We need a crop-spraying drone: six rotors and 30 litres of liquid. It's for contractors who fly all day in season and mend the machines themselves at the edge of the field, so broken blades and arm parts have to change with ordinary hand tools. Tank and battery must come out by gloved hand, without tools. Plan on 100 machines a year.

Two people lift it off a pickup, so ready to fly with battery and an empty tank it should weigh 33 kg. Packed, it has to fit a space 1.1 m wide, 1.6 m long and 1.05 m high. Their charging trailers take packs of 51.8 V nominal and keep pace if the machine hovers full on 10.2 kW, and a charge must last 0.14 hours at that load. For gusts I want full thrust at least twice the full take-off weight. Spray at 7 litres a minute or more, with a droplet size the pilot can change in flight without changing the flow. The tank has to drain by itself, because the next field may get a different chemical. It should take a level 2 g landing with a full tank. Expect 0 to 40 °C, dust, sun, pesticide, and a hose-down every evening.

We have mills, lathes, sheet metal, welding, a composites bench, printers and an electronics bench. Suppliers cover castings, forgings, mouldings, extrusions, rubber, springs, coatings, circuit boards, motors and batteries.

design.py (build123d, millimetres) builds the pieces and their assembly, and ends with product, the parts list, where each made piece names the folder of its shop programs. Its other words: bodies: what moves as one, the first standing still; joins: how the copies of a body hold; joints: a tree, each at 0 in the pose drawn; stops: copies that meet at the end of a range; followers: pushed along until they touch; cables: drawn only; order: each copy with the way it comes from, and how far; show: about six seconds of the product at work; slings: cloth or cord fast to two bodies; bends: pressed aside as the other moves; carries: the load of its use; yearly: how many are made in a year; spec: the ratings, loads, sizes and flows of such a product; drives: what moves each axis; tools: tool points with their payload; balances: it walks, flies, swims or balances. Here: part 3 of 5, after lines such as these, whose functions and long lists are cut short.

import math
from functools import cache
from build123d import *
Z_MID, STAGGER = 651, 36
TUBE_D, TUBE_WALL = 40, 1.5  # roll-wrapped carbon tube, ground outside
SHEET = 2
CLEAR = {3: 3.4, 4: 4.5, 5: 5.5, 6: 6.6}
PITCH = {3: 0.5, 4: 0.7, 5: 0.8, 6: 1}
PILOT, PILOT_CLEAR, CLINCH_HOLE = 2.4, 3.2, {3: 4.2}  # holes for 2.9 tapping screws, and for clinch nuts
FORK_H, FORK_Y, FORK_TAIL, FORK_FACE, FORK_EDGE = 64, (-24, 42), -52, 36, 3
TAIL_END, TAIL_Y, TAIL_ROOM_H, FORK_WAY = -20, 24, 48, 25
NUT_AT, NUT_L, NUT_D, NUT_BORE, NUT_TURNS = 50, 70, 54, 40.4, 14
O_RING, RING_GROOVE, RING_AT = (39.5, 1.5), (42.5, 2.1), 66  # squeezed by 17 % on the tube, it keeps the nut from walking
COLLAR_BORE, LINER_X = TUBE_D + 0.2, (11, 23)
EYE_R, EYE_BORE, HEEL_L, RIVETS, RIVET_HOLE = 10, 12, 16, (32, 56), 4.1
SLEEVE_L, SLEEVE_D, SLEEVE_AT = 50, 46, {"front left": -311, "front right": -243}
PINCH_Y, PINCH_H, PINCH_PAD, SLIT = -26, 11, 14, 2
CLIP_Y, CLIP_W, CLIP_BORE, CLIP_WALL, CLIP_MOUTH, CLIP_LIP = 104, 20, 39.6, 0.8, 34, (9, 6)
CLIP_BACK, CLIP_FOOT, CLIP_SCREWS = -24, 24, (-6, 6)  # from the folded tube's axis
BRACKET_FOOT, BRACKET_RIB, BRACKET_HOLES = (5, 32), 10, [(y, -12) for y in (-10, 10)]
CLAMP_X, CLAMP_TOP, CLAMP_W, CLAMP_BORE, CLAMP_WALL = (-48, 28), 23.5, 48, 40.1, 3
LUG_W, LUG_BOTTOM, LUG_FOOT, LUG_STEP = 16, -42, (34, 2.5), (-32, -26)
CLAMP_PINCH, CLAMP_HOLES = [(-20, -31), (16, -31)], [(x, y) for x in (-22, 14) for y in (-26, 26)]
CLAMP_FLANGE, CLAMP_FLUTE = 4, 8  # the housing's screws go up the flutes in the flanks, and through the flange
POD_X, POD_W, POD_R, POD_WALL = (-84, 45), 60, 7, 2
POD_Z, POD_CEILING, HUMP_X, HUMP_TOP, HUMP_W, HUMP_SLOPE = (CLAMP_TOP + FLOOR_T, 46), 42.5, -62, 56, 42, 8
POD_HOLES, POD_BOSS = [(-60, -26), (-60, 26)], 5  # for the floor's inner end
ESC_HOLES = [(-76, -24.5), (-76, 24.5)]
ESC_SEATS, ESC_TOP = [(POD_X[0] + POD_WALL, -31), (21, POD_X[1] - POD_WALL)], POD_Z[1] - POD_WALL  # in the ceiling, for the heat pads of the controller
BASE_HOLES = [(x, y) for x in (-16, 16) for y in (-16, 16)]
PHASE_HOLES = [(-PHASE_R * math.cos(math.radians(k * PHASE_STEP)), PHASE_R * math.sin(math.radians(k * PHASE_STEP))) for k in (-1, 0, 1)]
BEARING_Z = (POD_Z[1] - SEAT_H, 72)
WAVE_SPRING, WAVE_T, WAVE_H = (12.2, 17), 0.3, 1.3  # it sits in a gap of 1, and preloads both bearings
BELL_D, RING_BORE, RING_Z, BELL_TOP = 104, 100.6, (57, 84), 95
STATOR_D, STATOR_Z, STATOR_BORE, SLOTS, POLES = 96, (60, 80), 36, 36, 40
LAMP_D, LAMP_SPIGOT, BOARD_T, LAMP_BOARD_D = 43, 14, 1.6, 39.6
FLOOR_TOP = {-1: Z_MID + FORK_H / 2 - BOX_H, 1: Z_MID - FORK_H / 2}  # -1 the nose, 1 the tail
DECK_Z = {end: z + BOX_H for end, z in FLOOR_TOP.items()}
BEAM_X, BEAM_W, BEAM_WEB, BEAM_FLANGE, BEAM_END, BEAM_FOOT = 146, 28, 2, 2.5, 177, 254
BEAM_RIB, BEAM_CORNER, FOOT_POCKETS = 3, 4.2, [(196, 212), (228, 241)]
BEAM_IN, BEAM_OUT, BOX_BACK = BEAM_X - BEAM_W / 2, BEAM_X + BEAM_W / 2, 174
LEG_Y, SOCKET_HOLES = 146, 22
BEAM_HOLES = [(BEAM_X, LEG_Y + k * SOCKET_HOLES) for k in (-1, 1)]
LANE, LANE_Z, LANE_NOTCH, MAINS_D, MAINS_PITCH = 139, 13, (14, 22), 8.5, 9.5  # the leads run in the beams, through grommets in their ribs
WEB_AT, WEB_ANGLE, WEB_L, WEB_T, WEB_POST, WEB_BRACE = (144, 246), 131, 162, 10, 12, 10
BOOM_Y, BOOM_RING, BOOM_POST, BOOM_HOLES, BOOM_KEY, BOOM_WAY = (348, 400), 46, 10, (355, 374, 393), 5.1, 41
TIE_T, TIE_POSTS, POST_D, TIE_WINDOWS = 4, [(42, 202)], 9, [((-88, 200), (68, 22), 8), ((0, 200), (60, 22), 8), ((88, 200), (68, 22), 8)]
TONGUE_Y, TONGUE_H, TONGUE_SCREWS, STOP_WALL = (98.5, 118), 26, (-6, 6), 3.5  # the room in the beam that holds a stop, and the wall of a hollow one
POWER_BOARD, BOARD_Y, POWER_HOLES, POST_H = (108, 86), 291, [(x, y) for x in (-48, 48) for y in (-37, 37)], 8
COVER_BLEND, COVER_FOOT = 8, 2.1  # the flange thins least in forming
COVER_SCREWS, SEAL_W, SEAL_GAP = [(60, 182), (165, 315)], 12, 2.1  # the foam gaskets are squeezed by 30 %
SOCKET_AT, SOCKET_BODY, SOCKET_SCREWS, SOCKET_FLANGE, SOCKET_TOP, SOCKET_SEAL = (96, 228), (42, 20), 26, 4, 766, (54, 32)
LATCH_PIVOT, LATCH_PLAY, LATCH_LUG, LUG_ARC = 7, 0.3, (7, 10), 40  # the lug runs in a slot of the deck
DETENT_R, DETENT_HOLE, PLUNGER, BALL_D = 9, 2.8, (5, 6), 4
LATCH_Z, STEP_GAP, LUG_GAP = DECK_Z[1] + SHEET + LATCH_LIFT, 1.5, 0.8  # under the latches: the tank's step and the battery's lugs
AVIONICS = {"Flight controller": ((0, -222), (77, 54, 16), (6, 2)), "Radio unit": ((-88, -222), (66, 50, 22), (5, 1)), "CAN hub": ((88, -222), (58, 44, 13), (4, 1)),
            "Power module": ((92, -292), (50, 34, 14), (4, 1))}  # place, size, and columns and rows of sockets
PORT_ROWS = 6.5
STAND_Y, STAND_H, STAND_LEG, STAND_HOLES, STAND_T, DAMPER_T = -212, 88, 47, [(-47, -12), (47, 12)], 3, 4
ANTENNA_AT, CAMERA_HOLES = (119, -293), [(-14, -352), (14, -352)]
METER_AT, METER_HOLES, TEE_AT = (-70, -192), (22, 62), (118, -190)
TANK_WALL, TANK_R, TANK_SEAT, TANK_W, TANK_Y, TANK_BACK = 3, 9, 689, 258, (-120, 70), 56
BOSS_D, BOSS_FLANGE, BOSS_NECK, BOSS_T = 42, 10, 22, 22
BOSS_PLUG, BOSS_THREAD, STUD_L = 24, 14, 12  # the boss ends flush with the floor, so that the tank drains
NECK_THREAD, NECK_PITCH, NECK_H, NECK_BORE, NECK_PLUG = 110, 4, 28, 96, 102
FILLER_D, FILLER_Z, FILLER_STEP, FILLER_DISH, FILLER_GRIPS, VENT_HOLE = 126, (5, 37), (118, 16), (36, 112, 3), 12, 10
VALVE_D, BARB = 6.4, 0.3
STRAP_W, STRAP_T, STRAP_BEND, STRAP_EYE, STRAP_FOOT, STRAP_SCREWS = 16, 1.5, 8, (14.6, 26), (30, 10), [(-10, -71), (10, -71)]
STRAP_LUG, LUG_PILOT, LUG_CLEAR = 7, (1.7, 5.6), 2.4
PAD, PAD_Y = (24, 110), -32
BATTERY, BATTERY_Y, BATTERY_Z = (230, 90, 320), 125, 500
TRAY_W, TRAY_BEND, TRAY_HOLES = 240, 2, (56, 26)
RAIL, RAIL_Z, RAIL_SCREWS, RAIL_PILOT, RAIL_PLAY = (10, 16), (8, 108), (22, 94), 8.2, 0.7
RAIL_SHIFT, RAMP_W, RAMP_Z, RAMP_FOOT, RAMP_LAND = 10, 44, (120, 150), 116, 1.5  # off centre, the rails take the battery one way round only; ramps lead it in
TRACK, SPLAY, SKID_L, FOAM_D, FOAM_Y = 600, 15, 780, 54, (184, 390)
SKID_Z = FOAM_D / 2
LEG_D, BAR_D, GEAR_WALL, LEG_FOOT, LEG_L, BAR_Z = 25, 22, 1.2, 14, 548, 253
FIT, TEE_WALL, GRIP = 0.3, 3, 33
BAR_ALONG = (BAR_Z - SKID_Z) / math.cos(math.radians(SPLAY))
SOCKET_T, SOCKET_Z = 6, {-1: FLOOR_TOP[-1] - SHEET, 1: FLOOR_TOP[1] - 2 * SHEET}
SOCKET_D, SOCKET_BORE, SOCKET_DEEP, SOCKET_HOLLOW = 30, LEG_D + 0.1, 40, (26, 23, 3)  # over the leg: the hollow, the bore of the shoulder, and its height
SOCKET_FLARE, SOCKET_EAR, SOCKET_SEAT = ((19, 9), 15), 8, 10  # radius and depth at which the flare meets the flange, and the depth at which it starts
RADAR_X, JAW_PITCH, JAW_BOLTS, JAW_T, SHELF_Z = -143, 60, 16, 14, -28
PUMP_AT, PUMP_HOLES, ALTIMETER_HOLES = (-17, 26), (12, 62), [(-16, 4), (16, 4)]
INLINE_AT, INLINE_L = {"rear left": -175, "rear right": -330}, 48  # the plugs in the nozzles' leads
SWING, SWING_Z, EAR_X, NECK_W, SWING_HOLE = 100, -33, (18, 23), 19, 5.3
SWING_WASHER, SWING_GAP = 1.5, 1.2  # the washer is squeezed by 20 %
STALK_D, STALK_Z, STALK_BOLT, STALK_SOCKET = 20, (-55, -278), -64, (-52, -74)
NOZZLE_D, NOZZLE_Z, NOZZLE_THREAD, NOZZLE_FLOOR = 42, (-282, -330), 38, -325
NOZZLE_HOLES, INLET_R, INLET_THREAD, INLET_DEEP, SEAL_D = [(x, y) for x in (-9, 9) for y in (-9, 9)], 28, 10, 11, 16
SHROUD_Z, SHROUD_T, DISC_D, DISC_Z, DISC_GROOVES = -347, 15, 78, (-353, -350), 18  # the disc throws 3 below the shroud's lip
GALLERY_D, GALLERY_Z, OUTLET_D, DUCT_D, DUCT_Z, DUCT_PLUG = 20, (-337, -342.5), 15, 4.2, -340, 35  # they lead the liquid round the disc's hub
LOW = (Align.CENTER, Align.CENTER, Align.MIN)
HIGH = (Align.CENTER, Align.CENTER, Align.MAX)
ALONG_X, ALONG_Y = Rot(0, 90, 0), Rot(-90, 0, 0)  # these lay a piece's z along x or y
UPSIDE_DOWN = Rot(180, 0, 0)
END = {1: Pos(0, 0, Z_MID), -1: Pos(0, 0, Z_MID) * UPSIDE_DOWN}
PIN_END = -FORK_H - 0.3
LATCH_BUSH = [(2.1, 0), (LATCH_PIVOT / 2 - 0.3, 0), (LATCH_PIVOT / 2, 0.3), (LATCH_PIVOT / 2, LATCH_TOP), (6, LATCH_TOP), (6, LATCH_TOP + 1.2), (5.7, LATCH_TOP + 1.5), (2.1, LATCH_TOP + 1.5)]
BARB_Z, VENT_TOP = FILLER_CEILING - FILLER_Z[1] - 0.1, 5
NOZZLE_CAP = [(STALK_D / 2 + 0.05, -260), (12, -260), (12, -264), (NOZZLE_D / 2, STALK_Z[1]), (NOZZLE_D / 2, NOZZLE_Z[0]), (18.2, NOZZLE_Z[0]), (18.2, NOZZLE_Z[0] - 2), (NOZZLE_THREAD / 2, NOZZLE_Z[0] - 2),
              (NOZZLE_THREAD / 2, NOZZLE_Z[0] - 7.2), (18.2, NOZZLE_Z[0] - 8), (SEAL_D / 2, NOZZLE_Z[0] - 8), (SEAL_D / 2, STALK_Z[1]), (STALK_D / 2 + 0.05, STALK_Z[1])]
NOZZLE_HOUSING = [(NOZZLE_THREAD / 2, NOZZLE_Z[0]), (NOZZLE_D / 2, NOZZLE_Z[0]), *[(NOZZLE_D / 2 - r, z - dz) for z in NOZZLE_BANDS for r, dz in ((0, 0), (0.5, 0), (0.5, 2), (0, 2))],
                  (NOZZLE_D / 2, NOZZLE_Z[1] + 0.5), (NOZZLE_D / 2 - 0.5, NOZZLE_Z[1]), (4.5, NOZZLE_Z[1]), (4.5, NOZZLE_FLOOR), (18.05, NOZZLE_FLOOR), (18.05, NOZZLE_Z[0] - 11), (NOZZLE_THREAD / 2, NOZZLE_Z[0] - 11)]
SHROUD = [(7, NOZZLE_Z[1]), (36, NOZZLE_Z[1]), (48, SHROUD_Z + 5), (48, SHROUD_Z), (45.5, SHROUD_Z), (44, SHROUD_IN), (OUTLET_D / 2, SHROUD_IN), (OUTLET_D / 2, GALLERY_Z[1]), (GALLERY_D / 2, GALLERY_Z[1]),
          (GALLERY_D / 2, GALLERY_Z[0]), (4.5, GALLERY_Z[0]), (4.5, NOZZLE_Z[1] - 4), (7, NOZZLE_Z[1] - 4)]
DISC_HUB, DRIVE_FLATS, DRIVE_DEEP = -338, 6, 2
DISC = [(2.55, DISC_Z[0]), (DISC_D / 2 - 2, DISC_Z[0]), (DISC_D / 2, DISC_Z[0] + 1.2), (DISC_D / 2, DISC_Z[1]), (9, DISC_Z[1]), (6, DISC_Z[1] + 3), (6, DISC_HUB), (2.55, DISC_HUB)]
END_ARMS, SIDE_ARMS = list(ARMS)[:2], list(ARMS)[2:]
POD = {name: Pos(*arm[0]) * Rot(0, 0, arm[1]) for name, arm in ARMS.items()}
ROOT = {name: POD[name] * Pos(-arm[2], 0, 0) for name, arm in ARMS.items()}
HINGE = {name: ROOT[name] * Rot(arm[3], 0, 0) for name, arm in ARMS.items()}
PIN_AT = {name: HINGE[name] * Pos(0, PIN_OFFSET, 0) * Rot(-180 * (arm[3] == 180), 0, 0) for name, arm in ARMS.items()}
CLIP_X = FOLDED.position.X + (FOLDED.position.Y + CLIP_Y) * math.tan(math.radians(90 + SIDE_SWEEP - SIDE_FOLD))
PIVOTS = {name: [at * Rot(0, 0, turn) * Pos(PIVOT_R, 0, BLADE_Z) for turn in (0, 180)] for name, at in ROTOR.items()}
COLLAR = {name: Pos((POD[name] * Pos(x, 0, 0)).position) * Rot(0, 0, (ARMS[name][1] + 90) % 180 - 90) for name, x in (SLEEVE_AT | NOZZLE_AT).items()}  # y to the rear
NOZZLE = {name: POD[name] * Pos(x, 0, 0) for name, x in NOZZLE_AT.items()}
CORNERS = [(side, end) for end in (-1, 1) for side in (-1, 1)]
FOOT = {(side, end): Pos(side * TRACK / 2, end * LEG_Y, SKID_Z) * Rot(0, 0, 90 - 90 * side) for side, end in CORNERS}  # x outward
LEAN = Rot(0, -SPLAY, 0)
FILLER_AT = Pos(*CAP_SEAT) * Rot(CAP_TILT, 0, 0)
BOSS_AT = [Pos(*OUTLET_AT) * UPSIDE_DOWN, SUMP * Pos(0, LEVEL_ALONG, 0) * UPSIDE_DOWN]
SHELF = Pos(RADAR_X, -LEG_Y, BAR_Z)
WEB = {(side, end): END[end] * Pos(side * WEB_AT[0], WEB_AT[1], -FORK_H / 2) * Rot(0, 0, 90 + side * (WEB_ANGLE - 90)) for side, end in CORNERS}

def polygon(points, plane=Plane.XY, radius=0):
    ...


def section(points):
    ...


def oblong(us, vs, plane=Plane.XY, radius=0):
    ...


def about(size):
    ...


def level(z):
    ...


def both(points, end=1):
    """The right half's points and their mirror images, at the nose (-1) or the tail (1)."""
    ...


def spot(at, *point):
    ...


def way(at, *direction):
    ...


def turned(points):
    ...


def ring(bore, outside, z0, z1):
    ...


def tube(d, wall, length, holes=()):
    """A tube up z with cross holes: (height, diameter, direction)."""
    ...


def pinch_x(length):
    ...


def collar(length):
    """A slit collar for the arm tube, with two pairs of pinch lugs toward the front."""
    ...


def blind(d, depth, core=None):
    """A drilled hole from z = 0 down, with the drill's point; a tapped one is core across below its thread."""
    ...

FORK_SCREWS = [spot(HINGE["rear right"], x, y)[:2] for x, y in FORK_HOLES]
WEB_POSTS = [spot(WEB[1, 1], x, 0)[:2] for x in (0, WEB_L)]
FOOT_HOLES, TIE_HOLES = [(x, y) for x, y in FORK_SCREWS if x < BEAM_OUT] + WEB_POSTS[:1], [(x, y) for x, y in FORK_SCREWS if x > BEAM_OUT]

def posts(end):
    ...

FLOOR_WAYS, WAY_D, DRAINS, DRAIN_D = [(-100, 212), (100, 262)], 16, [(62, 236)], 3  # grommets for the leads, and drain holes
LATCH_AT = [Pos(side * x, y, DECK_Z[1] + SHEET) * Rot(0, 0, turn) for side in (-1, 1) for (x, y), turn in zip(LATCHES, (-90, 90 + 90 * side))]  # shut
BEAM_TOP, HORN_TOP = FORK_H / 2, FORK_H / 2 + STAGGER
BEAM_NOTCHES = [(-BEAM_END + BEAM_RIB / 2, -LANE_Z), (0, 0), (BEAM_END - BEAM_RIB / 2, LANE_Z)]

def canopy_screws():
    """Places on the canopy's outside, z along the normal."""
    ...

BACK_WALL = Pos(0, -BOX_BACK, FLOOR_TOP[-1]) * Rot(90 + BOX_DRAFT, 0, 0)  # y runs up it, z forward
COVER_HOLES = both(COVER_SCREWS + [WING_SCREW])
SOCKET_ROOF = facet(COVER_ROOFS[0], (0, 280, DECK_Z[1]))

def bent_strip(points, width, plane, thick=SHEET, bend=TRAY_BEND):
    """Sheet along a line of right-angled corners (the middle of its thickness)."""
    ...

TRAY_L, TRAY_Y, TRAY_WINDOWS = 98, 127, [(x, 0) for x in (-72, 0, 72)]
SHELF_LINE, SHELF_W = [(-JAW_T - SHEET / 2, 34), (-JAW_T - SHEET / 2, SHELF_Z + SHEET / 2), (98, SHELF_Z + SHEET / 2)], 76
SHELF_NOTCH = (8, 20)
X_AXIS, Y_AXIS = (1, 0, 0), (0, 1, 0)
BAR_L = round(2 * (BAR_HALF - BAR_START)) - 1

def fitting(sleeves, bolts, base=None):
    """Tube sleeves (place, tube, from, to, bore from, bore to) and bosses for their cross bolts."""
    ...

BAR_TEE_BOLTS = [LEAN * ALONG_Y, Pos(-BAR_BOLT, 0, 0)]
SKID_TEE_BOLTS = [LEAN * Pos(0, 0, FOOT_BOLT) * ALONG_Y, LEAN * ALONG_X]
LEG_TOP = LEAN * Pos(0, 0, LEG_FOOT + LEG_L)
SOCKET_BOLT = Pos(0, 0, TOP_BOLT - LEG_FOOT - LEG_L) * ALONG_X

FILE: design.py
def socket_face(end):
    """The face that is screwed to the frame, between its screws, as seen from the leg's top."""
    return LEG_TOP.inverse() * Pos(BEAM_X - TRACK / 2, 0, SOCKET_Z[end] - SKID_Z)


def socket_section(end):
    """As turned, before the top is cut to the leg's splay."""
    top, ((flare, under), start), (hollow, way_d, shoulder) = (SOCKET_Z[end] - SKID_Z) / math.cos(math.radians(SPLAY)) - LEG_FOOT - LEG_L, SOCKET_FLARE, SOCKET_HOLLOW
    rim = SOCKET_HOLES + 1.5 * SOCKET_EAR
    return [(SOCKET_BORE / 2 + 0.5, -SOCKET_DEEP), (SOCKET_D / 2 - 0.5, -SOCKET_DEEP), (SOCKET_D / 2, 0.5 - SOCKET_DEEP), (SOCKET_D / 2, top - start), (SOCKET_D / 2 + 1, top - under - 2.5), (flare, top - under),
            (rim, top - under), (rim, top + 5), (hollow / 2, top + 5), (hollow / 2, shoulder), (way_d / 2, shoulder), (way_d / 2, 0), (SOCKET_BORE / 2, 0), (SOCKET_BORE / 2, 1 - SOCKET_DEEP)]


def socket_plan(end):
    """The flange, seen along the leg: two ears on the sleeve."""
    x, r = socket_face(end).position.X + SOCKET_T / 2 * -math.sin(math.radians(SPLAY)), SOCKET_D / 2 + 1.5
    rise, spread = math.atan2(SOCKET_HOLES, x), math.acos((r - SOCKET_EAR) / math.hypot(x, SOCKET_HOLES))
    flanks = [[(u + radius * math.cos(angle), v + radius * math.sin(angle)) for u, v, radius in ((0, 0, r), (x, SOCKET_HOLES, SOCKET_EAR))] for angle in (rise - spread, rise + spread)]
    with BuildSketch() as plan:
        with Locations((x, SOCKET_HOLES)):
            Circle(SOCKET_EAR)
        add(polygon([*flanks[0], *flanks[1][::-1]]))
        mirror(about=Plane.XZ)
        Circle(r)
    return plan.sketch


def leg_socket(end):
    """Along the leg, from its top. It takes the leg's whole end moment, so its sleeve flares into the flange."""
    face, plan = socket_face(end), socket_plan(end)
    with BuildPart() as socket:
        revolve(section(socket_section(end)), Axis.Z)
        extrude(plan, 2 * SOCKET_DEEP, both=True, mode=Mode.INTERSECT)
        split(bisect_by=Plane(face), keep=Keep.BOTTOM)
        with Locations(*[face * Pos(0, y, -SOCKET_T) for y in about(2 * SOCKET_HOLES)]):
            Cylinder(CLEAR[5] / 2, SOCKET_T, align=LOW, mode=Mode.SUBTRACT)
            Cylinder(SOCKET_SEAT / 2, SOCKET_DEEP, align=HIGH, mode=Mode.SUBTRACT)
        with Locations(SOCKET_BOLT):
            Cylinder(CLEAR[4] / 2, 2 * SOCKET_D, mode=Mode.SUBTRACT)
    return socket.part


@cache
def make_front_socket():
    return leg_socket(-1)


@cache
def make_rear_socket():
    return leg_socket(1)


JAW_HOLES = [(x, z) for x in about(JAW_PITCH) for z in about(2 * JAW_BOLTS)]


@cache
def make_bar_clamp():
    with BuildPart() as clamp:
        with BuildSketch(Plane.YZ):
            RectangleRounded(2 * JAW_T, 2 * JAW_BOLTS + 9, 1.5)
            Circle(BAR_D / 2 + 0.05, mode=Mode.SUBTRACT)
            Rectangle(SLIT, 2 * JAW_BOLTS, align=(Align.CENTER, Align.MIN), mode=Mode.SUBTRACT)
        extrude(amount=6, both=True)
        with Locations(*[Pos(0, 0, z) * ALONG_Y for z in about(2 * JAW_BOLTS)]):
            Cylinder(CLEAR[4] / 2, 2 * JAW_T, mode=Mode.SUBTRACT)
    return clamp.part


@cache
def make_pump_shelf():
    strip = bent_strip(SHELF_LINE, SHELF_W, Plane.YZ)
    with BuildPart() as shelf:
        add(strip)
        extrude(oblong((SHELF_NOTCH[0], SHELF_W), (SHELF_NOTCH[1], 2 * SHELF_W), level(SHELF_Z), 5), SHEET, mode=Mode.SUBTRACT)
        with Locations(*[Pos(x, 0, z) * ALONG_Y for x, z in JAW_HOLES]):
            Cylinder(CLEAR[4] / 2, 4 * JAW_T, mode=Mode.SUBTRACT)
        with Locations(*ALTIMETER_HOLES, *[(PUMP_AT[0], PUMP_AT[1] + y) for y in PUMP_HOLES]):
            Hole(CLEAR[4] / 2)
    return shelf.part


# ---- Nozzles

SWING_AT = Pos(0, 0, SWING_Z) * ALONG_X


@cache
def make_nozzle_clamp():
    """The stalk hangs against the bar between its ears, and swings up until it meets the collar."""
    band = collar(2 * EAR_X[1])
    with BuildPart() as clamp:
        with BuildSketch(Plane.YZ):
            add(oblong((-NECK_W / 2 - 4, NECK_W / 2), (SWING_Z - 9, -12), radius=4))
        extrude(amount=EAR_X[1], both=True)
        extrude(oblong(about(2 * EAR_X[0]), (-NECK_W / 2, NECK_W), level(SWING_Z - 10)), 40, mode=Mode.SUBTRACT)
        with Locations(ALONG_X):
            Cylinder(SLEEVE_D / 2 - 1, 2 * EAR_X[1], mode=Mode.SUBTRACT)
        add(band)
        with Locations(SWING_AT):
            Cylinder(SWING_HOLE / 2, 2 * EAR_X[1], mode=Mode.SUBTRACT)
    return clamp.part


STALK_WAY = (13, 14)  # width and height of the window in which the motor's plug turns out of the stalk
STALK_BOLT_AT = Pos(0, 0, STALK_BOLT) * ALONG_X


@cache
def make_stalk_head():
    with BuildPart() as neck:
        with BuildSketch(Plane.YZ):
            add(oblong(about(NECK_W), (STALK_SOCKET[0] - 3, SWING_Z)))
            with Locations((0, SWING_Z)):
                Circle(NECK_W / 2 - 0.5)
        extrude(amount=EAR_X[0] - SWING_GAP, both=True)
    socket = fitting([(Pos(), STALK_D, STALK_SOCKET[1], STALK_SOCKET[0], STALK_SOCKET[1], STALK_Z[0])], [STALK_BOLT_AT], neck.part)
    with BuildPart() as head:
        add(socket)
        with Locations(SWING_AT):
            Cylinder(SWING_HOLE / 2, 2 * EAR_X[0], mode=Mode.SUBTRACT)
        extrude(oblong(about(STALK_WAY[0]), (STALK_Z[0], STALK_Z[0] + STALK_WAY[1]), Plane.YZ, 3), EAR_X[0], both=True, mode=Mode.SUBTRACT)
        with Locations((0, 0, STALK_Z[0])):
            Box(2 * EAR_X[0], STALK_WAY[0], 4, align=LOW, mode=Mode.SUBTRACT)
    return head.part


@cache
def make_swing_washer():
    """Its friction keeps the stalk where it is set."""
    return turned(ring(SWING_HOLE, NECK_W - 1, 0, SWING_WASHER))


SET_SCREW_Z = -271  # its tip locks in a hole of the stalk
SPOT_FACE_D, SPOT_FACE_X = 6, 14.3  # on the cap's cone, flush with the set screw
DRAIN_D = 4 - PITCH[4]  # the set screw's tap hole runs on through the cap, and drains the stalk by its second hole
STALK_HOLES = [(STALK_BOLT - STALK_Z[1], CLEAR[4], X_AXIS), (SET_SCREW_Z - STALK_Z[1], 4.2, X_AXIS)]


@cache
def make_stalk():
    return tube(STALK_D, GEAR_WALL, STALK_Z[0] - STALK_Z[1], STALK_HOLES)


@cache
def make_nozzle_cap():
    with BuildPart() as cap:
        revolve(section(NOZZLE_CAP), Axis.Z)
        with Locations(Pos(0, 0, SET_SCREW_Z) * ALONG_X):
            Cylinder(4 / 2, NOZZLE_D, align=LOW, mode=Mode.SUBTRACT)
            Cylinder(DRAIN_D / 2, NOZZLE_D, align=HIGH, mode=Mode.SUBTRACT)
        with Locations(Pos(SPOT_FACE_X, 0, SET_SCREW_Z) * ALONG_X):
            Cylinder(SPOT_FACE_D / 2, NOZZLE_D, align=LOW, mode=Mode.SUBTRACT)
    return cap.part


@cache
def make_nozzle_housing():
    with BuildPart() as housing:
        revolve(section(NOZZLE_HOUSING), Axis.Z)
        with Locations(level(NOZZLE_Z[1])), Locations(*NOZZLE_HOLES):
            Hole(CLEAR[3] / 2)
    return housing.part


@cache
def make_nozzle_shroud():
    """The valve's port leads by a plugged duct to a gallery, from which the liquid falls round the disc's hub."""
    port = blind(INLET_THREAD, INLET_DEEP, INLET_THREAD - 1)
    with BuildPart() as shroud:
        revolve(section(SHROUD), Axis.Z)
        with Locations(level(NOZZLE_Z[1])), Locations(*NOZZLE_HOLES):
            Hole(CLEAR[3] / 2)
        with Locations((-INLET_R, 0, NOZZLE_Z[1])):
            add(port, mode=Mode.SUBTRACT)
        with Locations(Pos(0, 0, DUCT_Z) * ALONG_X):
            Cylinder(DUCT_D / 2, DISC_D, align=HIGH, mode=Mode.SUBTRACT)
        with Locations(Pos(1 - DUCT_PLUG, 0, DUCT_Z) * ALONG_X):
            Cylinder(5 / 2, DISC_D, align=HIGH, mode=Mode.SUBTRACT)
    return shroud.part


GROOVE_W, GROOVE_DEEP, GROOVE_FROM = 3, 1, 12


@cache
def make_spray_disc():
    with BuildPart() as disc:
        revolve(section(DISC), Axis.Z)
        with BuildSketch(level(DISC_Z[1])), PolarLocations(GROOVE_FROM + DISC_D / 4, DISC_GROOVES):
            SlotCenterToCenter(DISC_D / 2, GROOVE_W)
        extrude(amount=-GROOVE_DEEP, mode=Mode.SUBTRACT)
        with Locations((0, 0, DISC_HUB)):
            Box(DISC_D, DRIVE_FLATS + 0.1, DRIVE_DEEP, align=HIGH, mode=Mode.SUBTRACT)
    return disc.part


@cache
def make_damping_pad():
    with BuildPart() as pad:
        extrude(oblong(*map(about, AVIONICS["Flight controller"][1][:2]), radius=4), DAMPER_T)
    return pad.part


@cache
def make_compass_stand():
    """Bridges the flight controller, and lifts the compass away from the heavy leads."""
    with BuildPart() as stand:
        extrude(section([*both([(STAND_LEG + 2, 0), (STAND_LEG + 2, 30), (20, STAND_H)]), *both([(STAND_LEG - 2, 0), (STAND_LEG - 2, 29), (18, STAND_H - STAND_T)])[::-1]]), 7, both=True)
        revolve(section(ring(0, 50, STAND_H - STAND_T, STAND_H)), Axis.Z)
        with BuildSketch(), GridLocations(2 * STAND_LEG, 0, 2, 1):
            RectangleRounded(10, 34, 3)
        extrude(amount=STAND_T)
        with Locations(*STAND_HOLES):
            Cylinder(CLEAR[3] / 2, STAND_T, align=LOW, mode=Mode.SUBTRACT)
    return stand.part


# ---- Standard parts

@cache
def screw(kind, d, length):
    head, high = {"cap": ({3: 5.5, 4: 7, 5: 8.5, 6: 10}.get(d), d), "button": (1.9 * d, 0.55 * d), "tapping": (1.9 * d, 0.83 * d)}[kind]
    crown = [(head / 2, 0.9 * high), (0.45 * head, high)] if kind == "cap" else [(head / 2, 0.15 * high), (0.43 * head, 0.5 * high), (0.22 * head, high)]
    tip = [(0.1 * d, -length), (d / 2, 0.8 * d - length)] if kind == "tapping" else [(0.38 * d, -length), (d / 2, 0.12 * d - length)]
    with BuildPart() as piece:
        revolve(section([(0, -length), *tip, (d / 2, 0), (head / 2, 0), *crown, (0, high)]), Axis.Z)
        with BuildSketch(level(high)):
            RegularPolygon(0.32 * d, 6, major_radius=False)
        extrude(amount=-0.55 * high, mode=Mode.SUBTRACT)
    return piece.part


@cache
def nut(d, flats, hexagon, high):
    with BuildPart() as piece:
        with BuildSketch():
            RegularPolygon(flats / 2, 6, major_radius=False)
        extrude(amount=hexagon)
        Cylinder(0.46 * flats, high, align=LOW)
        Hole(d / 2)
    return piece.part


@cache
def round_part(bore, outside, high):
    return turned(ring(bore, outside, 0, high))


@cache
def e_clip(groove, outside, thick):
    with BuildPart() as clip:
        revolve(section(ring(groove, outside, 0, thick)), Axis.Z)
        Box(outside, 0.87 * groove, thick, align=(Align.MIN, Align.CENTER, Align.MIN), mode=Mode.SUBTRACT)
    return clip.part


@cache
def make_rivet():
    return turned([(0, 2.4), (2.4, 1.6), (3.5, 0), (2, 0), (2, -5), (3.5, -5), (2.4, -6.6), (0, -7.4)])


@cache
def clinch_nut(d, outside, high):
    return turned([(d / 2, -0.9), (CLINCH_HOLE[d] / 2, -0.9), (CLINCH_HOLE[d] / 2, 0), (outside / 2, 0), (outside / 2, high), (d / 2, high)])


@cache
def set_screw(d):
    with BuildPart() as piece:
        revolve(section([(0, 0), (d / 2, 0), (d / 2, -5.5), (d / 2 - 0.45, -6), (0, -6)]), Axis.Z)
        with BuildSketch():
            RegularPolygon(d / 4, 6, major_radius=False)
        extrude(amount=-2, mode=Mode.SUBTRACT)
    return piece.part


@cache
def o_ring(bore, cord):
    with BuildPart() as piece:
        Torus((bore + cord) / 2, cord / 2)
    return piece.part


@cache
def make_wave_spring():
    rise = (WAVE_H - WAVE_T) / 2
    rims = [Edge.make_spline([spot(Rot(0, 0, angle), d / 2, 0, rise * (1 + math.cos(math.radians(3 * angle)))) for angle in range(0, 360, 15)], periodic=True) for d in WAVE_SPRING]
    with BuildPart() as spring:
        add(Solid.extrude(Face.make_surface_from_curves(*rims), (0, 0, WAVE_T)))
    return spring.part


BALL_Z = math.sqrt(BALL_D ** 2 - DETENT_HOLE ** 2) / 2  # its middle over the deck, in a detent


@cache
def make_plunger():
    bore = BALL_D / 2 + 0.05
    return turned([(bore, 0), (PLUNGER[0] / 2, 0), (PLUNGER[0] / 2, PLUNGER[1]), (0, PLUNGER[1]), (0, PLUNGER[1] - 1), (bore, PLUNGER[1] - 1)])


@cache
def make_plunger_ball():
    with BuildPart() as ball:
        Sphere(BALL_D / 2)
    return ball.part


@cache
def lane_grommet(d):
    """A split block for two leads, along y; it slides into a rib's notch."""
    deep, high = LANE_NOTCH
    with BuildPart() as block:
        for side in (-1, 1):
            extrude(oblong((-deep / 2, deep / 2 + 1), about(high + 2), Plane.XZ.offset(side * BEAM_RIB / 2)), side * 1.5)
        Box(deep, BEAM_RIB, high)
        with Locations(*[Pos(0, 0, z) * ALONG_Y for z in about(MAINS_PITCH)]):
            Cylinder(d / 2, 4 * BEAM_RIB, mode=Mode.SUBTRACT)
    return block.part


@cache
def make_inline_plug():
    """A mated pair, along z."""
    end = INLINE_L / 2
    return turned([(0, -end), (3.5, -end), (4.5, 8 - end), (4.5, -6), (5.5, -6), (5.5, 6), (4.5, 6), (4.5, end - 8), (3.5, end), (0, end)])


@cache
def make_grommet():
    return turned([(6, -2), (7.6, -2), (9, 0), (WAY_D / 2, 0), (WAY_D / 2, SHEET), (10.5, SHEET), (10.5, SHEET + 2), (6, SHEET + 2)])


@cache
def lead_sleeve(bore, outside, length):
    """A flanged rubber bush, from its flange down."""
    return turned([(bore / 2, -length), (outside / 2, -length), (outside / 2, 0), (outside / 2 + 1.5, 0), (outside / 2 + 1.5, 1), (bore / 2, 1)])


@cache
def make_cable_tie():
    def loop(grow):
        return [(TUBE_D / 2 + grow, 0), (7 + grow, -24)]

    with BuildPart() as tie:
        for grow, mode in ((1.2, Mode.ADD), (0, Mode.SUBTRACT)):
            (r0, _), (r1, z1) = loop(grow)
            lean = math.asin((r0 - r1) / -z1)
            upper, lower = (r0 * math.cos(lean), -r0 * math.sin(lean)), (r1 * math.cos(lean), z1 - r1 * math.sin(lean))
            with BuildSketch(Plane.YZ):
                with BuildLine():
                    ThreePointArc(upper, (0, r0), (-upper[0], upper[1]))
                    ThreePointArc(lower, (0, z1 - r1), (-lower[0], lower[1]))
                    Line(upper, lower)
                    Line((-upper[0], upper[1]), (-lower[0], lower[1]))
                make_face()
            extrude(amount=2.5, both=True, mode=mode)
        with Locations((0, 0, -31.5)):
            Box(7, 6, 4, align=HIGH)
    return tie.part


# ---- Bought units

@cache
def make_stator():
    with BuildPart() as stator:
        revolve(section([(STATOR_BORE / 2, 58), (20.5, 58), (20.5, 69), (31, 69), (31, STATOR_Z[0]), (34, STATOR_Z[0]), (34, STATOR_Z[1]), (31, STATOR_Z[1]), (31, 72), (20.5, 72), (20.5, STATOR_Z[1]),
                         (STATOR_BORE / 2, STATOR_Z[1])]), Axis.Z)
        with Locations((0, 0, sum(STATOR_Z) / 2)):
            with PolarLocations(40, SLOTS):
                Box(11, 5.4, STATOR_Z[1] - STATOR_Z[0] + 5)
            with PolarLocations(STATOR_D / 2 - 7.6, SLOTS):
                Box(15, 4, STATOR_Z[1] - STATOR_Z[0])
    return stator.part


@cache
def make_magnet_set():
    with BuildPart() as magnets:
        revolve(section(ring(STATOR_D + 0.8, RING_BORE - 0.06, *STATOR_Z)), Axis.Z)
        with PolarLocations(STATOR_D / 2 + 0.5, POLES):
            Box(2, 1.2, 2 * BELL_TOP, mode=Mode.SUBTRACT)
    return magnets.part


# The motor's leads come through a window of the board, and plug in beneath it, in reach while the housing is open.
ESC_Z, ESC_W, ESC_PADS, ESC_WINDOW = POD_CEILING - 6, 41, [(-58, -32), (22, 40)], ((-28.5, -16.5), 28)
BULLET_X, BULLET_Z = (20, 38), 29


@cache
def make_speed_controller():
    """Its two heat pads lie in the seats of the housing's ceiling."""
    with BuildPart() as controller:
        extrude(oblong((-81, 40), about(ESC_W), level(ESC_Z), 3), BOARD_T)
        extrude(oblong(ESC_WINDOW[0], about(ESC_WINDOW[1]), level(ESC_Z), 2), BOARD_T, mode=Mode.SUBTRACT)
        for xs in ESC_PADS:
            extrude(oblong(xs, about(ESC_W - 6), level(ESC_Z), 4), ESC_TOP - ESC_Z)
        with Locations((2, 0, ESC_Z)), GridLocations(9, 11, 3, 3):
            Box(7, 9, 2, align=HIGH)
        for _, y in PHASE_HOLES:
            with Locations(Pos(BULLET_X[0], y, BULLET_Z) * ALONG_X):
                Cylinder(3.5, BULLET_X[1] - BULLET_X[0], align=LOW)
            extrude(oblong((BULLET_X[0] + 6, BULLET_X[1]), (y - 2, y + 2), level(BULLET_Z)), ESC_Z - BULLET_Z)
        with Locations((-72, 0, HUMP_TOP - POD_WALL - 0.5)), GridLocations(0, 18, 1, 2):
            Cylinder(8, 24, align=HIGH)
        with Locations(*[(x, y, ESC_Z) for x, y in ESC_HOLES]):
            Box(6, 6, BOARD_T, align=LOW)
            Cylinder(3, POD_CEILING - ESC_Z, align=LOW)
        with Locations((ESC_HOLES[0][0], 0, ESC_Z)):
            Box(6, 2 * ESC_HOLES[1][1], BOARD_T, align=LOW)
        with Locations(*ESC_HOLES):
            Hole(3 / 2)
    return controller.part


PLUG_H, LEAD_LEAN, LEAD_H = 26, 21, 126


@cache
def make_battery():
    """With its handle, latch lugs, leads and plug."""
    wide, thick, high = BATTERY
    plug = Vector(SOCKET_AT[0], SOCKET_AT[1] - BATTERY_Y, SOCKET_TOP - BATTERY_Z)
    with BuildPart() as battery:
        extrude(oblong(about(wide), about(thick), radius=8), high)
        chamfer(battery.faces().filter_by(Plane.XY).edges(), 4)
        with Locations((0, RAIL_SHIFT)), GridLocations(TRAY_W - 2 * SHEET, 0, 2, 1):
            Box(2 * (RAIL[0] + RAIL_PLAY), RAIL[1] + 2 * RAIL_PLAY, 2 * RAIL_Z[1], align=LOW, mode=Mode.SUBTRACT)
        with Locations((0, LEG_Y - BATTERY_Y, LATCH_Z - LUG_GAP - BATTERY_Z)):
            Box(2 * BEAM_IN - 4, 20, 12, align=HIGH)
        extrude(oblong(about(130), (high - 20, high + 32), Plane.XZ, 12), 9, both=True)
        extrude(oblong(about(104), (high, high + 21), Plane.XZ, 5), 9, both=True, mode=Mode.SUBTRACT)
        with Locations(plug):
            Box(*SOCKET_BODY, PLUG_H, align=LOW)
        for x in about(20):
            with BuildLine(Plane(plug + (x, 0, PLUG_H - 6), x_dir=(0, 1, 0), z_dir=way(Rot(0, LEAD_LEAN, 0), 1, 0, 0))) as lead:
                FilletPolyline((0, 0), (0, LEAD_H), (-plug.Y + 10, LEAD_H), (-plug.Y + 10, 28), radius=38)
            with BuildSketch(Plane(lead.line @ 0, z_dir=lead.line % 0)):
                Circle(5.5)
            sweep(path=lead.line)
    return battery.part


@cache
def make_battery_socket():
    with BuildPart() as socket:
        extrude(oblong(*map(about, SOCKET_BODY), level(-12), 2), SOCKET_TOP - DECK_Z[1] - SHEET + 12)
        extrude(oblong(about(2 * SOCKET_SCREWS + 8), about(SOCKET_BODY[1]), radius=3), SOCKET_FLANGE)
        with GridLocations(2 * SOCKET_SCREWS, 0, 2, 1):
            Hole(CLEAR[3] / 2)
    return socket.part


@cache
def avionics(name):
    """A cased module with its sockets in front; the radio has a fan."""
    _, (wide, long, high), (columns, rows) = AVIONICS[name]
    with BuildPart() as case:
        extrude(oblong(about(wide), about(long), radius=4), high)
        chamfer(case.faces().sort_by(Axis.Z)[-1].edges(), 1.5)
        with Locations(Pos(0, -long / 2, high / 2) * ALONG_Y), GridLocations(wide / (columns + 1), PORT_ROWS, columns, rows):
            Box(8, 5, 3, mode=Mode.SUBTRACT)
        if name == "Radio unit":
            revolve(section(ring(14, 36, high - 6, high)), Axis.Z, mode=Mode.SUBTRACT)
            with Locations((0, 0, high - 6)), PolarLocations(11.5, 7):
                Box(11, 1.2, 5, align=LOW)
    return case.part


@cache
def make_satellite_receiver():
    return turned([(0, 0), (27, 0), (28, 8), (24, 13), (14, 15), (0, 15.5)])


@cache
def make_camera():
    """z = 0 is the floor's underside."""
    with BuildPart() as camera:
        extrude(polygon(both([(40, -11), (54, 5), (54, 23), (44, 34)]), Plane.XZ.offset(414), 3), 28)
        with Locations(Pos(0, -442, 11) * ALONG_Y):
            Cylinder(13, 8, align=HIGH)
            with GridLocations(76, 0, 2, 1):
                Cylinder(8, 2, align=HIGH)
                Cylinder(1.8, 2.8, align=HIGH)
                with PolarLocations(4.8, 6):
                    Cylinder(1.8, 2.8, align=HIGH)
        for x, y in CAMERA_HOLES:
            extrude(oblong((x - 5, x + 5), (-420, y + 6), radius=3), -8)
        with Locations(*CAMERA_HOLES):
            Hole(4 / 2)
    return camera.part


@cache
def make_antenna():
    with BuildPart() as antenna:
        revolve(section([(0, 10), (3, 10), (3, 0), (6.5, 0), (6.5, -24), (5, -26), (5, -34), (0, -36)]), Axis.Z)
        with Locations(Pos(0, 0, -31) * Rot(0, 98, 0)):
            add(turned([(0, -7), (4.2, -6), (4.2, 40), (3.3, 44), (3.1, 122), (0, 124)]))
    return antenna.part


@cache
def make_radar():
    back = -JAW_T - SHEET
    with BuildPart() as radar:
        extrude(oblong(about(72), (-22, 48), Plane.XZ.offset(-back), 5), 22)
        extrude(polygon(both([(43.5, -22), (43.5, 50), (36, 57), (28, 57), (20, 48)]), Plane.XZ.offset(-back), 3), 12)
        with BuildSketch(Plane.XZ.offset(-back)):
            with Locations((0, 39)), GridLocations(79, 0, 2, 1):
                SlotOverall(12, 4, rotation=90)
            with Locations((0, 52)), GridLocations(63, 0, 2, 1):
                Circle(1.8)
        extrude(amount=12, mode=Mode.SUBTRACT)
        with Locations(*[Pos(x, back - 12, z) * ALONG_Y for x in about(79) for z in (-13, 28)]):
            Cylinder(2.8, 2.5, align=HIGH)
        with Locations((0, back - 8, 48)):
            Cylinder(4.5, 14, align=LOW)
        with Locations(*[Pos(x, back, z) * ALONG_Y for x, z in JAW_HOLES]):
            Cylinder(4 / 2, 11.5, align=HIGH, mode=Mode.SUBTRACT)
    return radar.part


@cache
def make_altimeter():
    with BuildPart() as altimeter:
        extrude(oblong(about(74), (-40, 24), level(SHELF_Z), 5), -27)
        with Locations(*[(x, y, SHELF_Z) for x, y in ALTIMETER_HOLES]):
            Cylinder(4 / 2, 8, align=HIGH, mode=Mode.SUBTRACT)
    return altimeter.part


PUMP_AXIS, PUMP_PORTS, PUMP_END = 2, (-7, 7), 64


@cache
def make_pump():
    foot = SHELF_Z + SHEET
    with BuildPart() as pump:
        extrude(oblong(about(46), (foot, 25), Plane.XZ.offset(8), 6), -38)
        extrude(oblong(about(16), (0, PUMP_HOLES[1] + 6), level(foot), 2), 7)
        with Locations(Pos(0, 30, PUMP_AXIS) * ALONG_Y):
            Cylinder(20, PUMP_END - 30, align=LOW)
        with Locations(*[Pos(20, 0, z) * ALONG_X for z in PUMP_PORTS]):
            Cylinder(6.8, 11, align=LOW)
            Cylinder(4, 11, align=LOW, mode=Mode.SUBTRACT)
        with Locations(*[(0, y, foot) for y in PUMP_HOLES]):
            Cylinder(4 / 2, 8, align=LOW, mode=Mode.SUBTRACT)
        with Locations(Pos(0, 20, PUMP_AXIS) * ALONG_Y):
            Cylinder(3.05, PUMP_END, align=LOW, mode=Mode.SUBTRACT)
    return pump.part


@cache
def make_pump_rotor():
    return turned([(0, -43), (3, -43), (3, 0.3), (17, 0.3), (17, 14), (15, 16), (0, 16)])


METER_Z, METER_L = -12, 88


@cache
def make_flow_meter():
    """Its inlet elbow points down at the origin."""
    with BuildPart() as meter:
        extrude(oblong((12, METER_L - 16), about(26), radius=4), -22)
        with Locations(Pos(-9, 0, METER_Z) * ALONG_X):
            Cylinder(8, METER_L + 9, align=LOW)
        with Locations((0, 0, METER_Z + 2)):
            Cylinder(9, 28, align=HIGH)
            Cylinder(4, 28, align=HIGH, mode=Mode.SUBTRACT)
        with Locations(Pos(0, 0, METER_Z - 1) * ALONG_X):
            Cylinder(3.5, METER_L, align=LOW, mode=Mode.SUBTRACT)
        with Locations(*[(x, 0) for x in METER_HOLES]):
            Cylinder(4 / 2, 7.5, align=HIGH, mode=Mode.SUBTRACT)
    return meter.part


TEE_Z, TEE_X, TEE_BRANCH = -22, (-12, 72), 40


@cache
def make_hose_tee():
    with BuildPart() as tee:
        Cylinder(6, -TEE_Z, align=HIGH)
        with Locations(Pos(TEE_X[0], 0, TEE_Z) * ALONG_X):
            Cylinder(9, TEE_X[1] - TEE_X[0], align=LOW)
        with Locations(Pos(TEE_BRANCH, 0, TEE_Z) * ALONG_Y):
            Cylinder(7, 22, align=HIGH)
            Cylinder(2.8, 22, align=HIGH, mode=Mode.SUBTRACT)
        with Locations(Pos(TEE_X[0], 0, TEE_Z) * ALONG_X):
            Cylinder(3, TEE_X[1] - TEE_X[0], align=LOW, mode=Mode.SUBTRACT)
        Cylinder(4 / 2, 7.5, align=HIGH, mode=Mode.SUBTRACT)
    return tee.part


ELBOW_L, ELBOW_TURN, STRAINER_THREAD = (24, 44), 135, (10, 8)  # the strainer's thread and its length
LEVER_X, LEVER_Z = (14, 56), 38  # the hand valve's lever, which lies along the hose when open
BOSS_WAY = BOSS_T + TANK_WALL - STUD_L  # from a fitting's stud up to the tank's floor
MESH_W, MESH_H, PROBE_H = 6.5, 32, 24  # over the floor: the mesh is wholly under liquid until the level switch trips


@cache
def make_outlet_elbow():
    with BuildPart() as elbow:
        revolve(section([(0, -STUD_L), (BOSS_THREAD / 2, -STUD_L), (BOSS_THREAD / 2, 0), (9.5, 0), (9.5, 7), (7.5, 8), (7.5, ELBOW_L[0] + 6), (4, ELBOW_L[0] + 9.5), (0, ELBOW_L[0] + 9.5)]), Axis.Z)
        with Locations(Pos(0, 0, ELBOW_L[0]) * ALONG_X):
            add(turned([(0, 0), (7, 0), (7, 9), (9.5, 11), (9.5, ELBOW_L[1]), (0, ELBOW_L[1])]))
            Cylinder(4.2, ELBOW_L[1], align=LOW, mode=Mode.SUBTRACT)
        with Locations((LEVER_X[0] + 6, 0, LEVER_Z - 7)):
            Cylinder(4, 9, align=LOW)
        extrude(oblong(LEVER_X, about(10), level(LEVER_Z), 4), 5)
        with Locations((0, 0, ELBOW_L[0] + 4.5)):
            Cylinder(4.4, ELBOW_L[0] + 4.5 + STUD_L, align=HIGH, mode=Mode.SUBTRACT)
        with Locations((0, 0, -STUD_L)):
            Cylinder(STRAINER_THREAD[0] / 2, STRAINER_THREAD[1] + 2, align=LOW, mode=Mode.SUBTRACT)
    return elbow.part


@cache
def make_strainer():
    """Slim enough to come out through the boss, on the elbow."""
    (d, long), top = STRAINER_THREAD, BOSS_WAY + MESH_H + 1
    with BuildPart() as strainer:
        revolve(section([(3.8, -long), (d / 2, -long), (d / 2, 0), (5.8, 0), (5.8, top + 1), (0, top + 2), (0, top), (4.8, top), (4.8, 2), (3.8, 2)]), Axis.Z)
        with PolarLocations(6, 4), Locations((0, 0, BOSS_WAY + MESH_H)):
            Box(5, MESH_W, MESH_H + 3, align=HIGH, mode=Mode.SUBTRACT)
    return strainer.part

@cache
def make_level_switch():
    tip = -STUD_L - BOSS_WAY - PROBE_H
    return turned([(0, tip), (4.5, tip + 5), (4.5, -STUD_L), (BOSS_THREAD / 2, -STUD_L), (BOSS_THREAD / 2, 0), (10, 0), (10, 6), (6, 7), (6, 18), (0, 18)])


@cache
def make_vent_valve():
    """Lets air in as the tank empties, and no liquid out."""
    grip = VALVE_D / 2 + 0.2
    return turned([(0.1, -12), (0.9, -12), (grip, -5), (grip, 0), (4.8, 0), (4.8, 1), (2.3, 1), (2.3, -5)])


MOTOR_TOP = NOZZLE_Z[0] - 8


@cache
def make_nozzle_motor():
    with BuildPart() as motor:
        revolve(section([(4.05, NOZZLE_FLOOR), (18, NOZZLE_FLOOR), (18, MOTOR_TOP - 0.3), (0, MOTOR_TOP - 0.3), (0, MOTOR_TOP - 8), (8.3, MOTOR_TOP - 8), (8.3, NOZZLE_FLOOR + 6), (4.05, NOZZLE_FLOOR + 6)]), Axis.Z)
        with Locations(*[(x, y, NOZZLE_FLOOR) for x, y in NOZZLE_HOLES]):
            Cylinder(3 / 2, 7, align=LOW, mode=Mode.SUBTRACT)
    return motor.part


@cache
def make_nozzle_rotor():
    """Two flats on its shoulder drive the disc."""
    end, shoulder = DISC_Z[0] - 8, DISC_HUB - DRIVE_DEEP
    with BuildPart() as rotor:
        revolve(section([(0, end), (2.5, end), (2.5, shoulder), (4, shoulder), (4, NOZZLE_FLOOR + 6.1), (8, NOZZLE_FLOOR + 6.1), (8, MOTOR_TOP - 8.1), (0, MOTOR_TOP - 8.1)]), Axis.Z)
        with Locations((0, 0, shoulder)), GridLocations(0, DRIVE_FLATS + 2, 1, 2):
            Box(8, 2, DRIVE_DEEP + 0.5, align=LOW, mode=Mode.SUBTRACT)
    return rotor.part


VALVE_H, VALVE_STUD = 36, 7.5


@cache
def make_drip_valve():
    return turned([(2, -VALVE_STUD), (INLET_THREAD / 2, -VALVE_STUD), (INLET_THREAD / 2, 0), (6.6, 0), (6.6, 8), (5, 9), (5, 13), (6.6, 14), (6.6, VALVE_H - 5), (5.5, VALVE_H - 4), (5.5, VALVE_H), (2, VALVE_H)])


# ---- Where every copy stands. A screw's z points out of its hole.

def each(frames, *places):
    return [frame * place for frame in (frames.values() if isinstance(frames, dict) else frames) for place in places]


def at_level(points, z, turn=Pos()):
    return [Pos(x, y, z) * turn for x, y in points]


def on_ends(points, z, turn=Pos(), ends=(-1, 1)):
    """Places left and right in the nose and the tail, at the tail's height z over Z_MID."""
    return [END[end] * at for end in ends for at in at_level(both(points), z, turn)]


def plate_screws(end, far):
    """Those of the webs and the boom root, in the plate on the beams' feet or the far one."""
    points = [*WEB_POSTS[not far:], *[(0, y) for y in BOOM_HOLES[not far:]]]
    return on_ends(points, HORN_TOP + SHEET, ends=[end]) if far else on_ends(points, -BEAM_TOP - SHEET, UPSIDE_DOWN, [end])


BLADES = [at for pair in PIVOTS.values() for at in pair]
UNDER = {end: z - SHEET for end, z in FLOOR_TOP.items()}
OVER = {end: z + SHEET for end, z in DECK_Z.items()}
TIE_Z = {-1: FLOOR_TOP[-1] + FORK_H, 1: DECK_Z[1] - FORK_H - TIE_T}
BOARD_AT = {end: Pos(0, end * BOARD_Y, UNDER[end] + POST_H) * Rot(0, 0, 90 + 90 * end) for end in (-1, 1)}
PUMP = SHELF * Pos(*PUMP_AT)
BRACKETS = [END[end] * Pos(0, CLIP_Y, 0) * Rot(0, 0, 90 - 90 * side) for side, end in CORNERS]
CLIPS = each(BRACKETS, Pos(CLIP_X, 0, -STAGGER))
STOPS = {end: [END[end] * Pos(0, 0, HORN_TOP - STAGGER / 2) * Rot(90 - 90 * end, 0, 0) * Rot(0, turn, 0) for turn in (180, 0)] for end in (-1, 1)}
STAND = Pos(0, STAND_Y, OVER[-1])
SIDE_HINGES, END_HINGES = ([HINGE[name] for name in names] for names in (SIDE_ARMS, END_ARMS))
TEES = each(FOOT, Pos(spot(LEAN, 0, 0, BAR_ALONG)))
GEAR_BOLTS = [*each(FOOT, LEG_TOP * SOCKET_BOLT, *SKID_TEE_BOLTS), *each(TEES, *BAR_TEE_BOLTS)]
GEAR_GRIPS = [SOCKET_D, GRIP, GRIP] * len(FOOT) + [GRIP, GRIP] * len(TEES)
SOCKET = Pos(*SOCKET_AT, OVER[1])
RAILS = [Pos(side * (TRAY_W / 2 - SHEET), BATTERY_Y + RAIL_SHIFT, BATTERY_Z) * Rot(0, 0, 90 - 90 * side) for side in (-1, 1)]
ELBOW = BOSS_AT[0] * Pos(0, 0, BOSS_T) * Rot(0, 0, ELBOW_TURN)
TIES = {"rear left": (-256, -467), "rear right": (-241, -551)}
LEAD_PLUGS = {name: POD[name] * Pos(x, 0, -38) * ALONG_X for name, x in INLINE_AT.items()}
PUMP_PLUG = Plane((-166, -126, 440), z_dir=(0.33, 0, 1)).location
COLLAR_SCREWS = [at * Pos(x, PINCH_Y, 0) for name, at in COLLAR.items() for x in pinch_x(SLEEVE_L if name in SLEEVE_AT else 2 * EAR_X[1])]
SWINGS = [COLLAR[name] for name in NOZZLE]
FLOOR_UNITS = [*CAMERA_HOLES, *[(METER_AT[0] + x, METER_AT[1]) for x in METER_HOLES], TEE_AT]
ANTENNAS = [Pos(side * ANTENNA_AT[0], ANTENNA_AT[1], UNDER[-1]) * Rot(0, 0, 90 - 97 * side) for side in (-1, 1)]
WAYS = [*at_level([(x, -y) for x, y in FLOOR_WAYS], UNDER[-1]), *at_level(both(FLOOR_WAYS[1:]), UNDER[1])]

AT = {
    "Nose floor": [Pos(0, 0, UNDER[-1])], "Nose deck": [Pos(0, 0, DECK_Z[-1])], "Nose body": [Pos()], "Canopy": [Pos()],
    "Tail floor": [Pos(0, 0, UNDER[1])], "Tail deck": [Pos(0, 0, DECK_Z[1])], "Tail body": [Pos()], "Rear cover": [Pos(0, 0, SEAL_GAP)],
    "Cover gasket": [Pos(0, 0, OVER[1])], "Canopy seal": [Pos()], "Notch seal": [BACK_WALL * Pos(0, 0, -SHEET / 2) * Rot(0, turn, 0) for turn in (180, 0)],
    "Socket seal": [Pos(0, 0, SEAL_GAP) * Plane(SOCKET_ROOF.intersect(Axis((*SOCKET_AT, 0), (0, 0, 1))), x_dir=Vector(Y_AXIS).cross(SOCKET_ROOF.z_dir), z_dir=SOCKET_ROOF.z_dir).location],
    "Front stop": STOPS[-1], "Rear stop": STOPS[1],
    "Stop screw": [at for end in (-1, 1) for at in each(STOPS[end], *[Pos(BEAM_OUT, end * sum(TONGUE_Y) / 2, z) * ALONG_X for z in TONGUE_SCREWS])],
    "Tie plate": [Pos(0, 0, TIE_Z[-1]) * Rot(0, 0, 180), Pos(0, 0, TIE_Z[1])],
    "Left beam": [END[1]], "Right beam": [END[1]],
    "Signal grommet": [END[1] * Pos(-LANE, y, z) * Rot(0, 0, 180) for y, z in BEAM_NOTCHES], "Mains grommet": [END[1] * Pos(LANE, y, z) for y, z in BEAM_NOTCHES],
    "Clip bracket": BRACKETS, "Arm clip": CLIPS, "Clip screw": each(CLIPS, *[Pos(CLIP_BACK + CLIP_WALL, 0, z) * ALONG_X for z in CLIP_SCREWS]),
    "Bracket screw": each(BRACKETS, *[Pos(BEAM_OUT + BRACKET_FOOT[0], y, z) * ALONG_X for y, z in BRACKET_HOLES]),
    "Bracket nut": each(BRACKETS, *[Pos(BEAM_OUT - BEAM_WEB, y, z) * ALONG_X * UPSIDE_DOWN for y, z in BRACKET_HOLES]),
    "Box web": each(WEB, Rot(90, 0, 0) * Pos(0, 0, -WEB_T / 2)), "Boom root": [END[-1], END[1]],
    "Deck screw": [at for end in (-1, 1) for at in at_level(both(BEAM_HOLES, end), OVER[end]) + plate_screws(end, end > 0)],
    "Floor screw": [at for end in (-1, 1) for at in plate_screws(end, end < 0)],
    "Foot screw": on_ends(FOOT_HOLES, -BEAM_TOP - SHEET, UPSIDE_DOWN), "Boom screw": on_ends([(0, BOOM_HOLES[0])], -BEAM_TOP - SHEET, UPSIDE_DOWN),
    "Tie post": at_level(both(TIE_POSTS), TIE_Z[1] + TIE_T), "Post screw": at_level(both(TIE_POSTS), TIE_Z[1], UPSIDE_DOWN) + at_level(both(TIE_POSTS), OVER[1]),
    "Socket screw": [at for end in (-1, 1) for at in at_level(both(BEAM_HOLES, end), SOCKET_Z[end] - SOCKET_T, UPSIDE_DOWN)],
    "Fork screw": on_ends(FORK_SCREWS, HORN_TOP + SHEET), "Tie screw": on_ends(TIE_HOLES, 0, UPSIDE_DOWN),
    "Canopy screw": canopy_screws(),
    "Cover screw": at_level(COVER_HOLES, OVER[1] + SEAL_GAP + COVER_FOOT), "Cover nut": at_level(both(COVER_SCREWS), DECK_Z[1], UPSIDE_DOWN),
    "Board post": [at for end in (-1, 1) for at in at_level(posts(end), UNDER[end])],
    "Power board": list(BOARD_AT.values()),
    "Board screw": each(BOARD_AT, *at_level(POWER_HOLES, BOARD_T)),
    "Grommet": WAYS,
    "Damping pad": at_level([AVIONICS["Flight controller"][0]], OVER[-1]),
    **{name: at_level([place], OVER[-1] + DAMPER_T * (name == "Flight controller")) for name, (place, *_) in AVIONICS.items()},
    "Compass stand": [STAND], "Satellite receiver": [STAND * Pos(0, 0, STAND_H)],
    "Stand screw": each([STAND], *at_level(STAND_HOLES, STAND_T)), "Stand nut": each([STAND], *at_level(STAND_HOLES, -SHEET, UPSIDE_DOWN)),
    "Camera": [Pos(0, 0, UNDER[-1])], "Flow meter": at_level([METER_AT], UNDER[-1]), "Hose tee": at_level([TEE_AT], UNDER[-1]),
    "Unit screw": at_level(FLOOR_UNITS, FLOOR_TOP[-1]),
    "Antenna": ANTENNAS, "Antenna nut": each(ANTENNAS, Pos(0, 0, SHEET)),
    "Battery": [Pos(0, BATTERY_Y, BATTERY_Z)], "Battery tray": [Pos(0, TRAY_Y, BATTERY_Z)], "Battery socket": [SOCKET],
    "Battery rail": RAILS, "Rail screw": each(RAILS, *[Pos(SHEET, 0, z) * ALONG_X for z in RAIL_SCREWS]),
    "Battery socket screw": each([SOCKET], *at_level(both([(SOCKET_SCREWS, 0)]), SOCKET_FLANGE)),
    "Battery socket nut": each([SOCKET], *at_level(both([(SOCKET_SCREWS, 0)]), -SHEET, UPSIDE_DOWN)),
    "Turn latch": LATCH_AT, "Latch bush": LATCH_AT, "Latch screw": each(LATCH_AT, Pos(0, 0, LATCH_BUSH[-1][1])),
    "Plunger": each(LATCH_AT, Pos(DETENT_R, 0, LATCH_PLAY)), "Plunger ball": each(LATCH_AT, Pos(DETENT_R, 0, BALL_Z)),
    "Tank": [Pos()], "Tank pad": at_level(both([(BEAM_X, PAD_Y)]), DECK_Z[-1]), "Tank boss": BOSS_AT, "Outlet elbow": [ELBOW],
    "Strainer": [ELBOW * Pos(0, 0, -STUD_L) * UPSIDE_DOWN], "Level switch": [BOSS_AT[1] * Pos(0, 0, BOSS_T)],
    "Filler neck": [FILLER_AT], "Filler cap": [FILLER_AT], "Cap gasket": [FILLER_AT * Pos(0, 0, NECK_H)], "Vent plug": [FILLER_AT * Pos(0, 0, FILLER_Z[1])],
    "Cap strap": [FILLER_AT], "Strap lug": [FILLER_AT], "Strap screw": each([FILLER_AT], *at_level(STRAP_SCREWS, STRAP_LUG + STRAP_T)),
    "Vent valve": [FILLER_AT * Pos(0, 0, FILLER_Z[1] + VENT_TOP)],
    "Front socket": each(FOOT, LEG_TOP)[:2], "Rear socket": each(FOOT, LEG_TOP)[2:],
    "Leg": each(FOOT, LEAN * Pos(0, 0, LEG_FOOT)), "Crossbar tee": TEES, "Skid tee": list(FOOT.values()),
    "Crossbar": [Pos(-BAR_L / 2, end * LEG_Y, BAR_Z) * ALONG_X for end in (-1, 1)],
    "Skid": [Pos(side * TRACK / 2, -SKID_L / 2, SKID_Z) * Rot(0, -side * SPLAY, 0) * ALONG_Y for side in (-1, 1)],
    "Skid sleeve": [Pos(side * TRACK / 2, end * FOAM_Y[0], SKID_Z) * Rot(-90 * end, 0, 0) for side, end in CORNERS],
    "Skid plug": [Pos(side * TRACK / 2, end * SKID_L / 2, SKID_Z) * Rot(-90 * end, 0, 0) for side, end in CORNERS],
    "Gear bolt": [at * Pos(0, 0, grip / 2) for at, grip in zip(GEAR_BOLTS, GEAR_GRIPS)], "Gear nut": [at * Pos(0, 0, -grip / 2) * UPSIDE_DOWN for at, grip in zip(GEAR_BOLTS, GEAR_GRIPS)],
    "Pump shelf": [SHELF], "Radar": [SHELF], "Altimeter": [SHELF], "Pump": [PUMP], "Pump rotor": [PUMP * Pos(0, PUMP_END, PUMP_AXIS) * ALONG_Y],
    "Bar clamp": [SHELF * Pos(x, 0, 0) for x in about(JAW_PITCH)],
    "Jaw screw": [SHELF * Pos(x, JAW_T, z) * ALONG_Y for x, z in JAW_HOLES],
    "Altimeter screw": each([SHELF], *at_level(ALTIMETER_HOLES, SHELF_Z + SHEET)),
    "Pump screw": each([PUMP], *at_level([(0, y) for y in PUMP_HOLES], SHELF_Z, UPSIDE_DOWN)),
    "Hinge fork": SIDE_HINGES, "Knuckle": SIDE_HINGES, "Side tube": SIDE_HINGES,
    "Boom": END_HINGES, "End fork": END_HINGES, "End knuckle": END_HINGES, "End tube": END_HINGES,
    "Boom rivet": each(END_HINGES, *[Pos(-x, TUBE_D / 2, 0) * ALONG_Y for x in RIVETS]),
    "Fork sleeve": each(HINGE, Pos(TAIL_END, 0, 0) * ALONG_X * UPSIDE_DOWN), "Knuckle liner": each(HINGE, Pos(LINER_X[0], 0, 0) * ALONG_X),
    "Tube rivet": each(HINGE, *[Pos(x, TUBE_D / 2, 0) * ALONG_Y for x in RIVETS]),
    "Hinge bush": each(PIN_AT, Pos(0, 0, TUBE_D / 2), UPSIDE_DOWN * Pos(0, 0, TUBE_D / 2)),
    "Hinge pin": each(PIN_AT, Pos(0, 0, FORK_H / 2)), "Pin clip": each(PIN_AT, Pos(0, 0, FORK_H / 2 + PIN_END - 0.72) * Rot(0, 0, 180)),
    "Lock collar": each(ROOT, ALONG_X), "Lock nut": each(ROOT, Pos(NUT_AT, 0, 0) * ALONG_X), "Nut ring": each(ROOT, Pos(NUT_AT + RING_AT, 0, 0) * ALONG_X),
    "Arm sleeve": [COLLAR[name] for name in SLEEVE_AT],
    "Collar screw": each(COLLAR_SCREWS, Pos(0, 0, PINCH_H / 2)), "Collar nut": each(COLLAR_SCREWS, UPSIDE_DOWN * Pos(0, 0, PINCH_H / 2)),
    "Cable tie": [POD[name] * Pos(x, 0, 0) for name, xs in TIES.items() for x in xs], "Inline plug": [*LEAD_PLUGS.values(), PUMP_PLUG],
    **{name: list(POD.values()) for name in ("Pod clamp", "Pod housing", "Speed controller", "Motor base", "Stator")},
    "Pinch screw": each(POD, *[Pos(x, LUG_W / 2, z) * ALONG_Y for x, z in CLAMP_PINCH]),
    "Pod floor": each(POD, Pos(0, 0, CLAMP_TOP)), "Clamp screw": each(POD, *at_level(CLAMP_HOLES, CLAMP_TOP - CLAMP_FLANGE, UPSIDE_DOWN)), "Controller screw": each(POD, *at_level(ESC_HOLES, POD_Z[1])),
    "Pod screw": each(POD, *at_level(POD_HOLES, CLAMP_TOP, UPSIDE_DOWN)), "Motor screw": each(POD, *at_level(BASE_HOLES, POD_CEILING, UPSIDE_DOWN)),
    "Bearing outer ring": each(POD, *[Pos(0, 0, z) for z in BEARING_Z]), "Bearing inner ring": each(POD, *[Pos(0, 0, z) for z in BEARING_Z]),
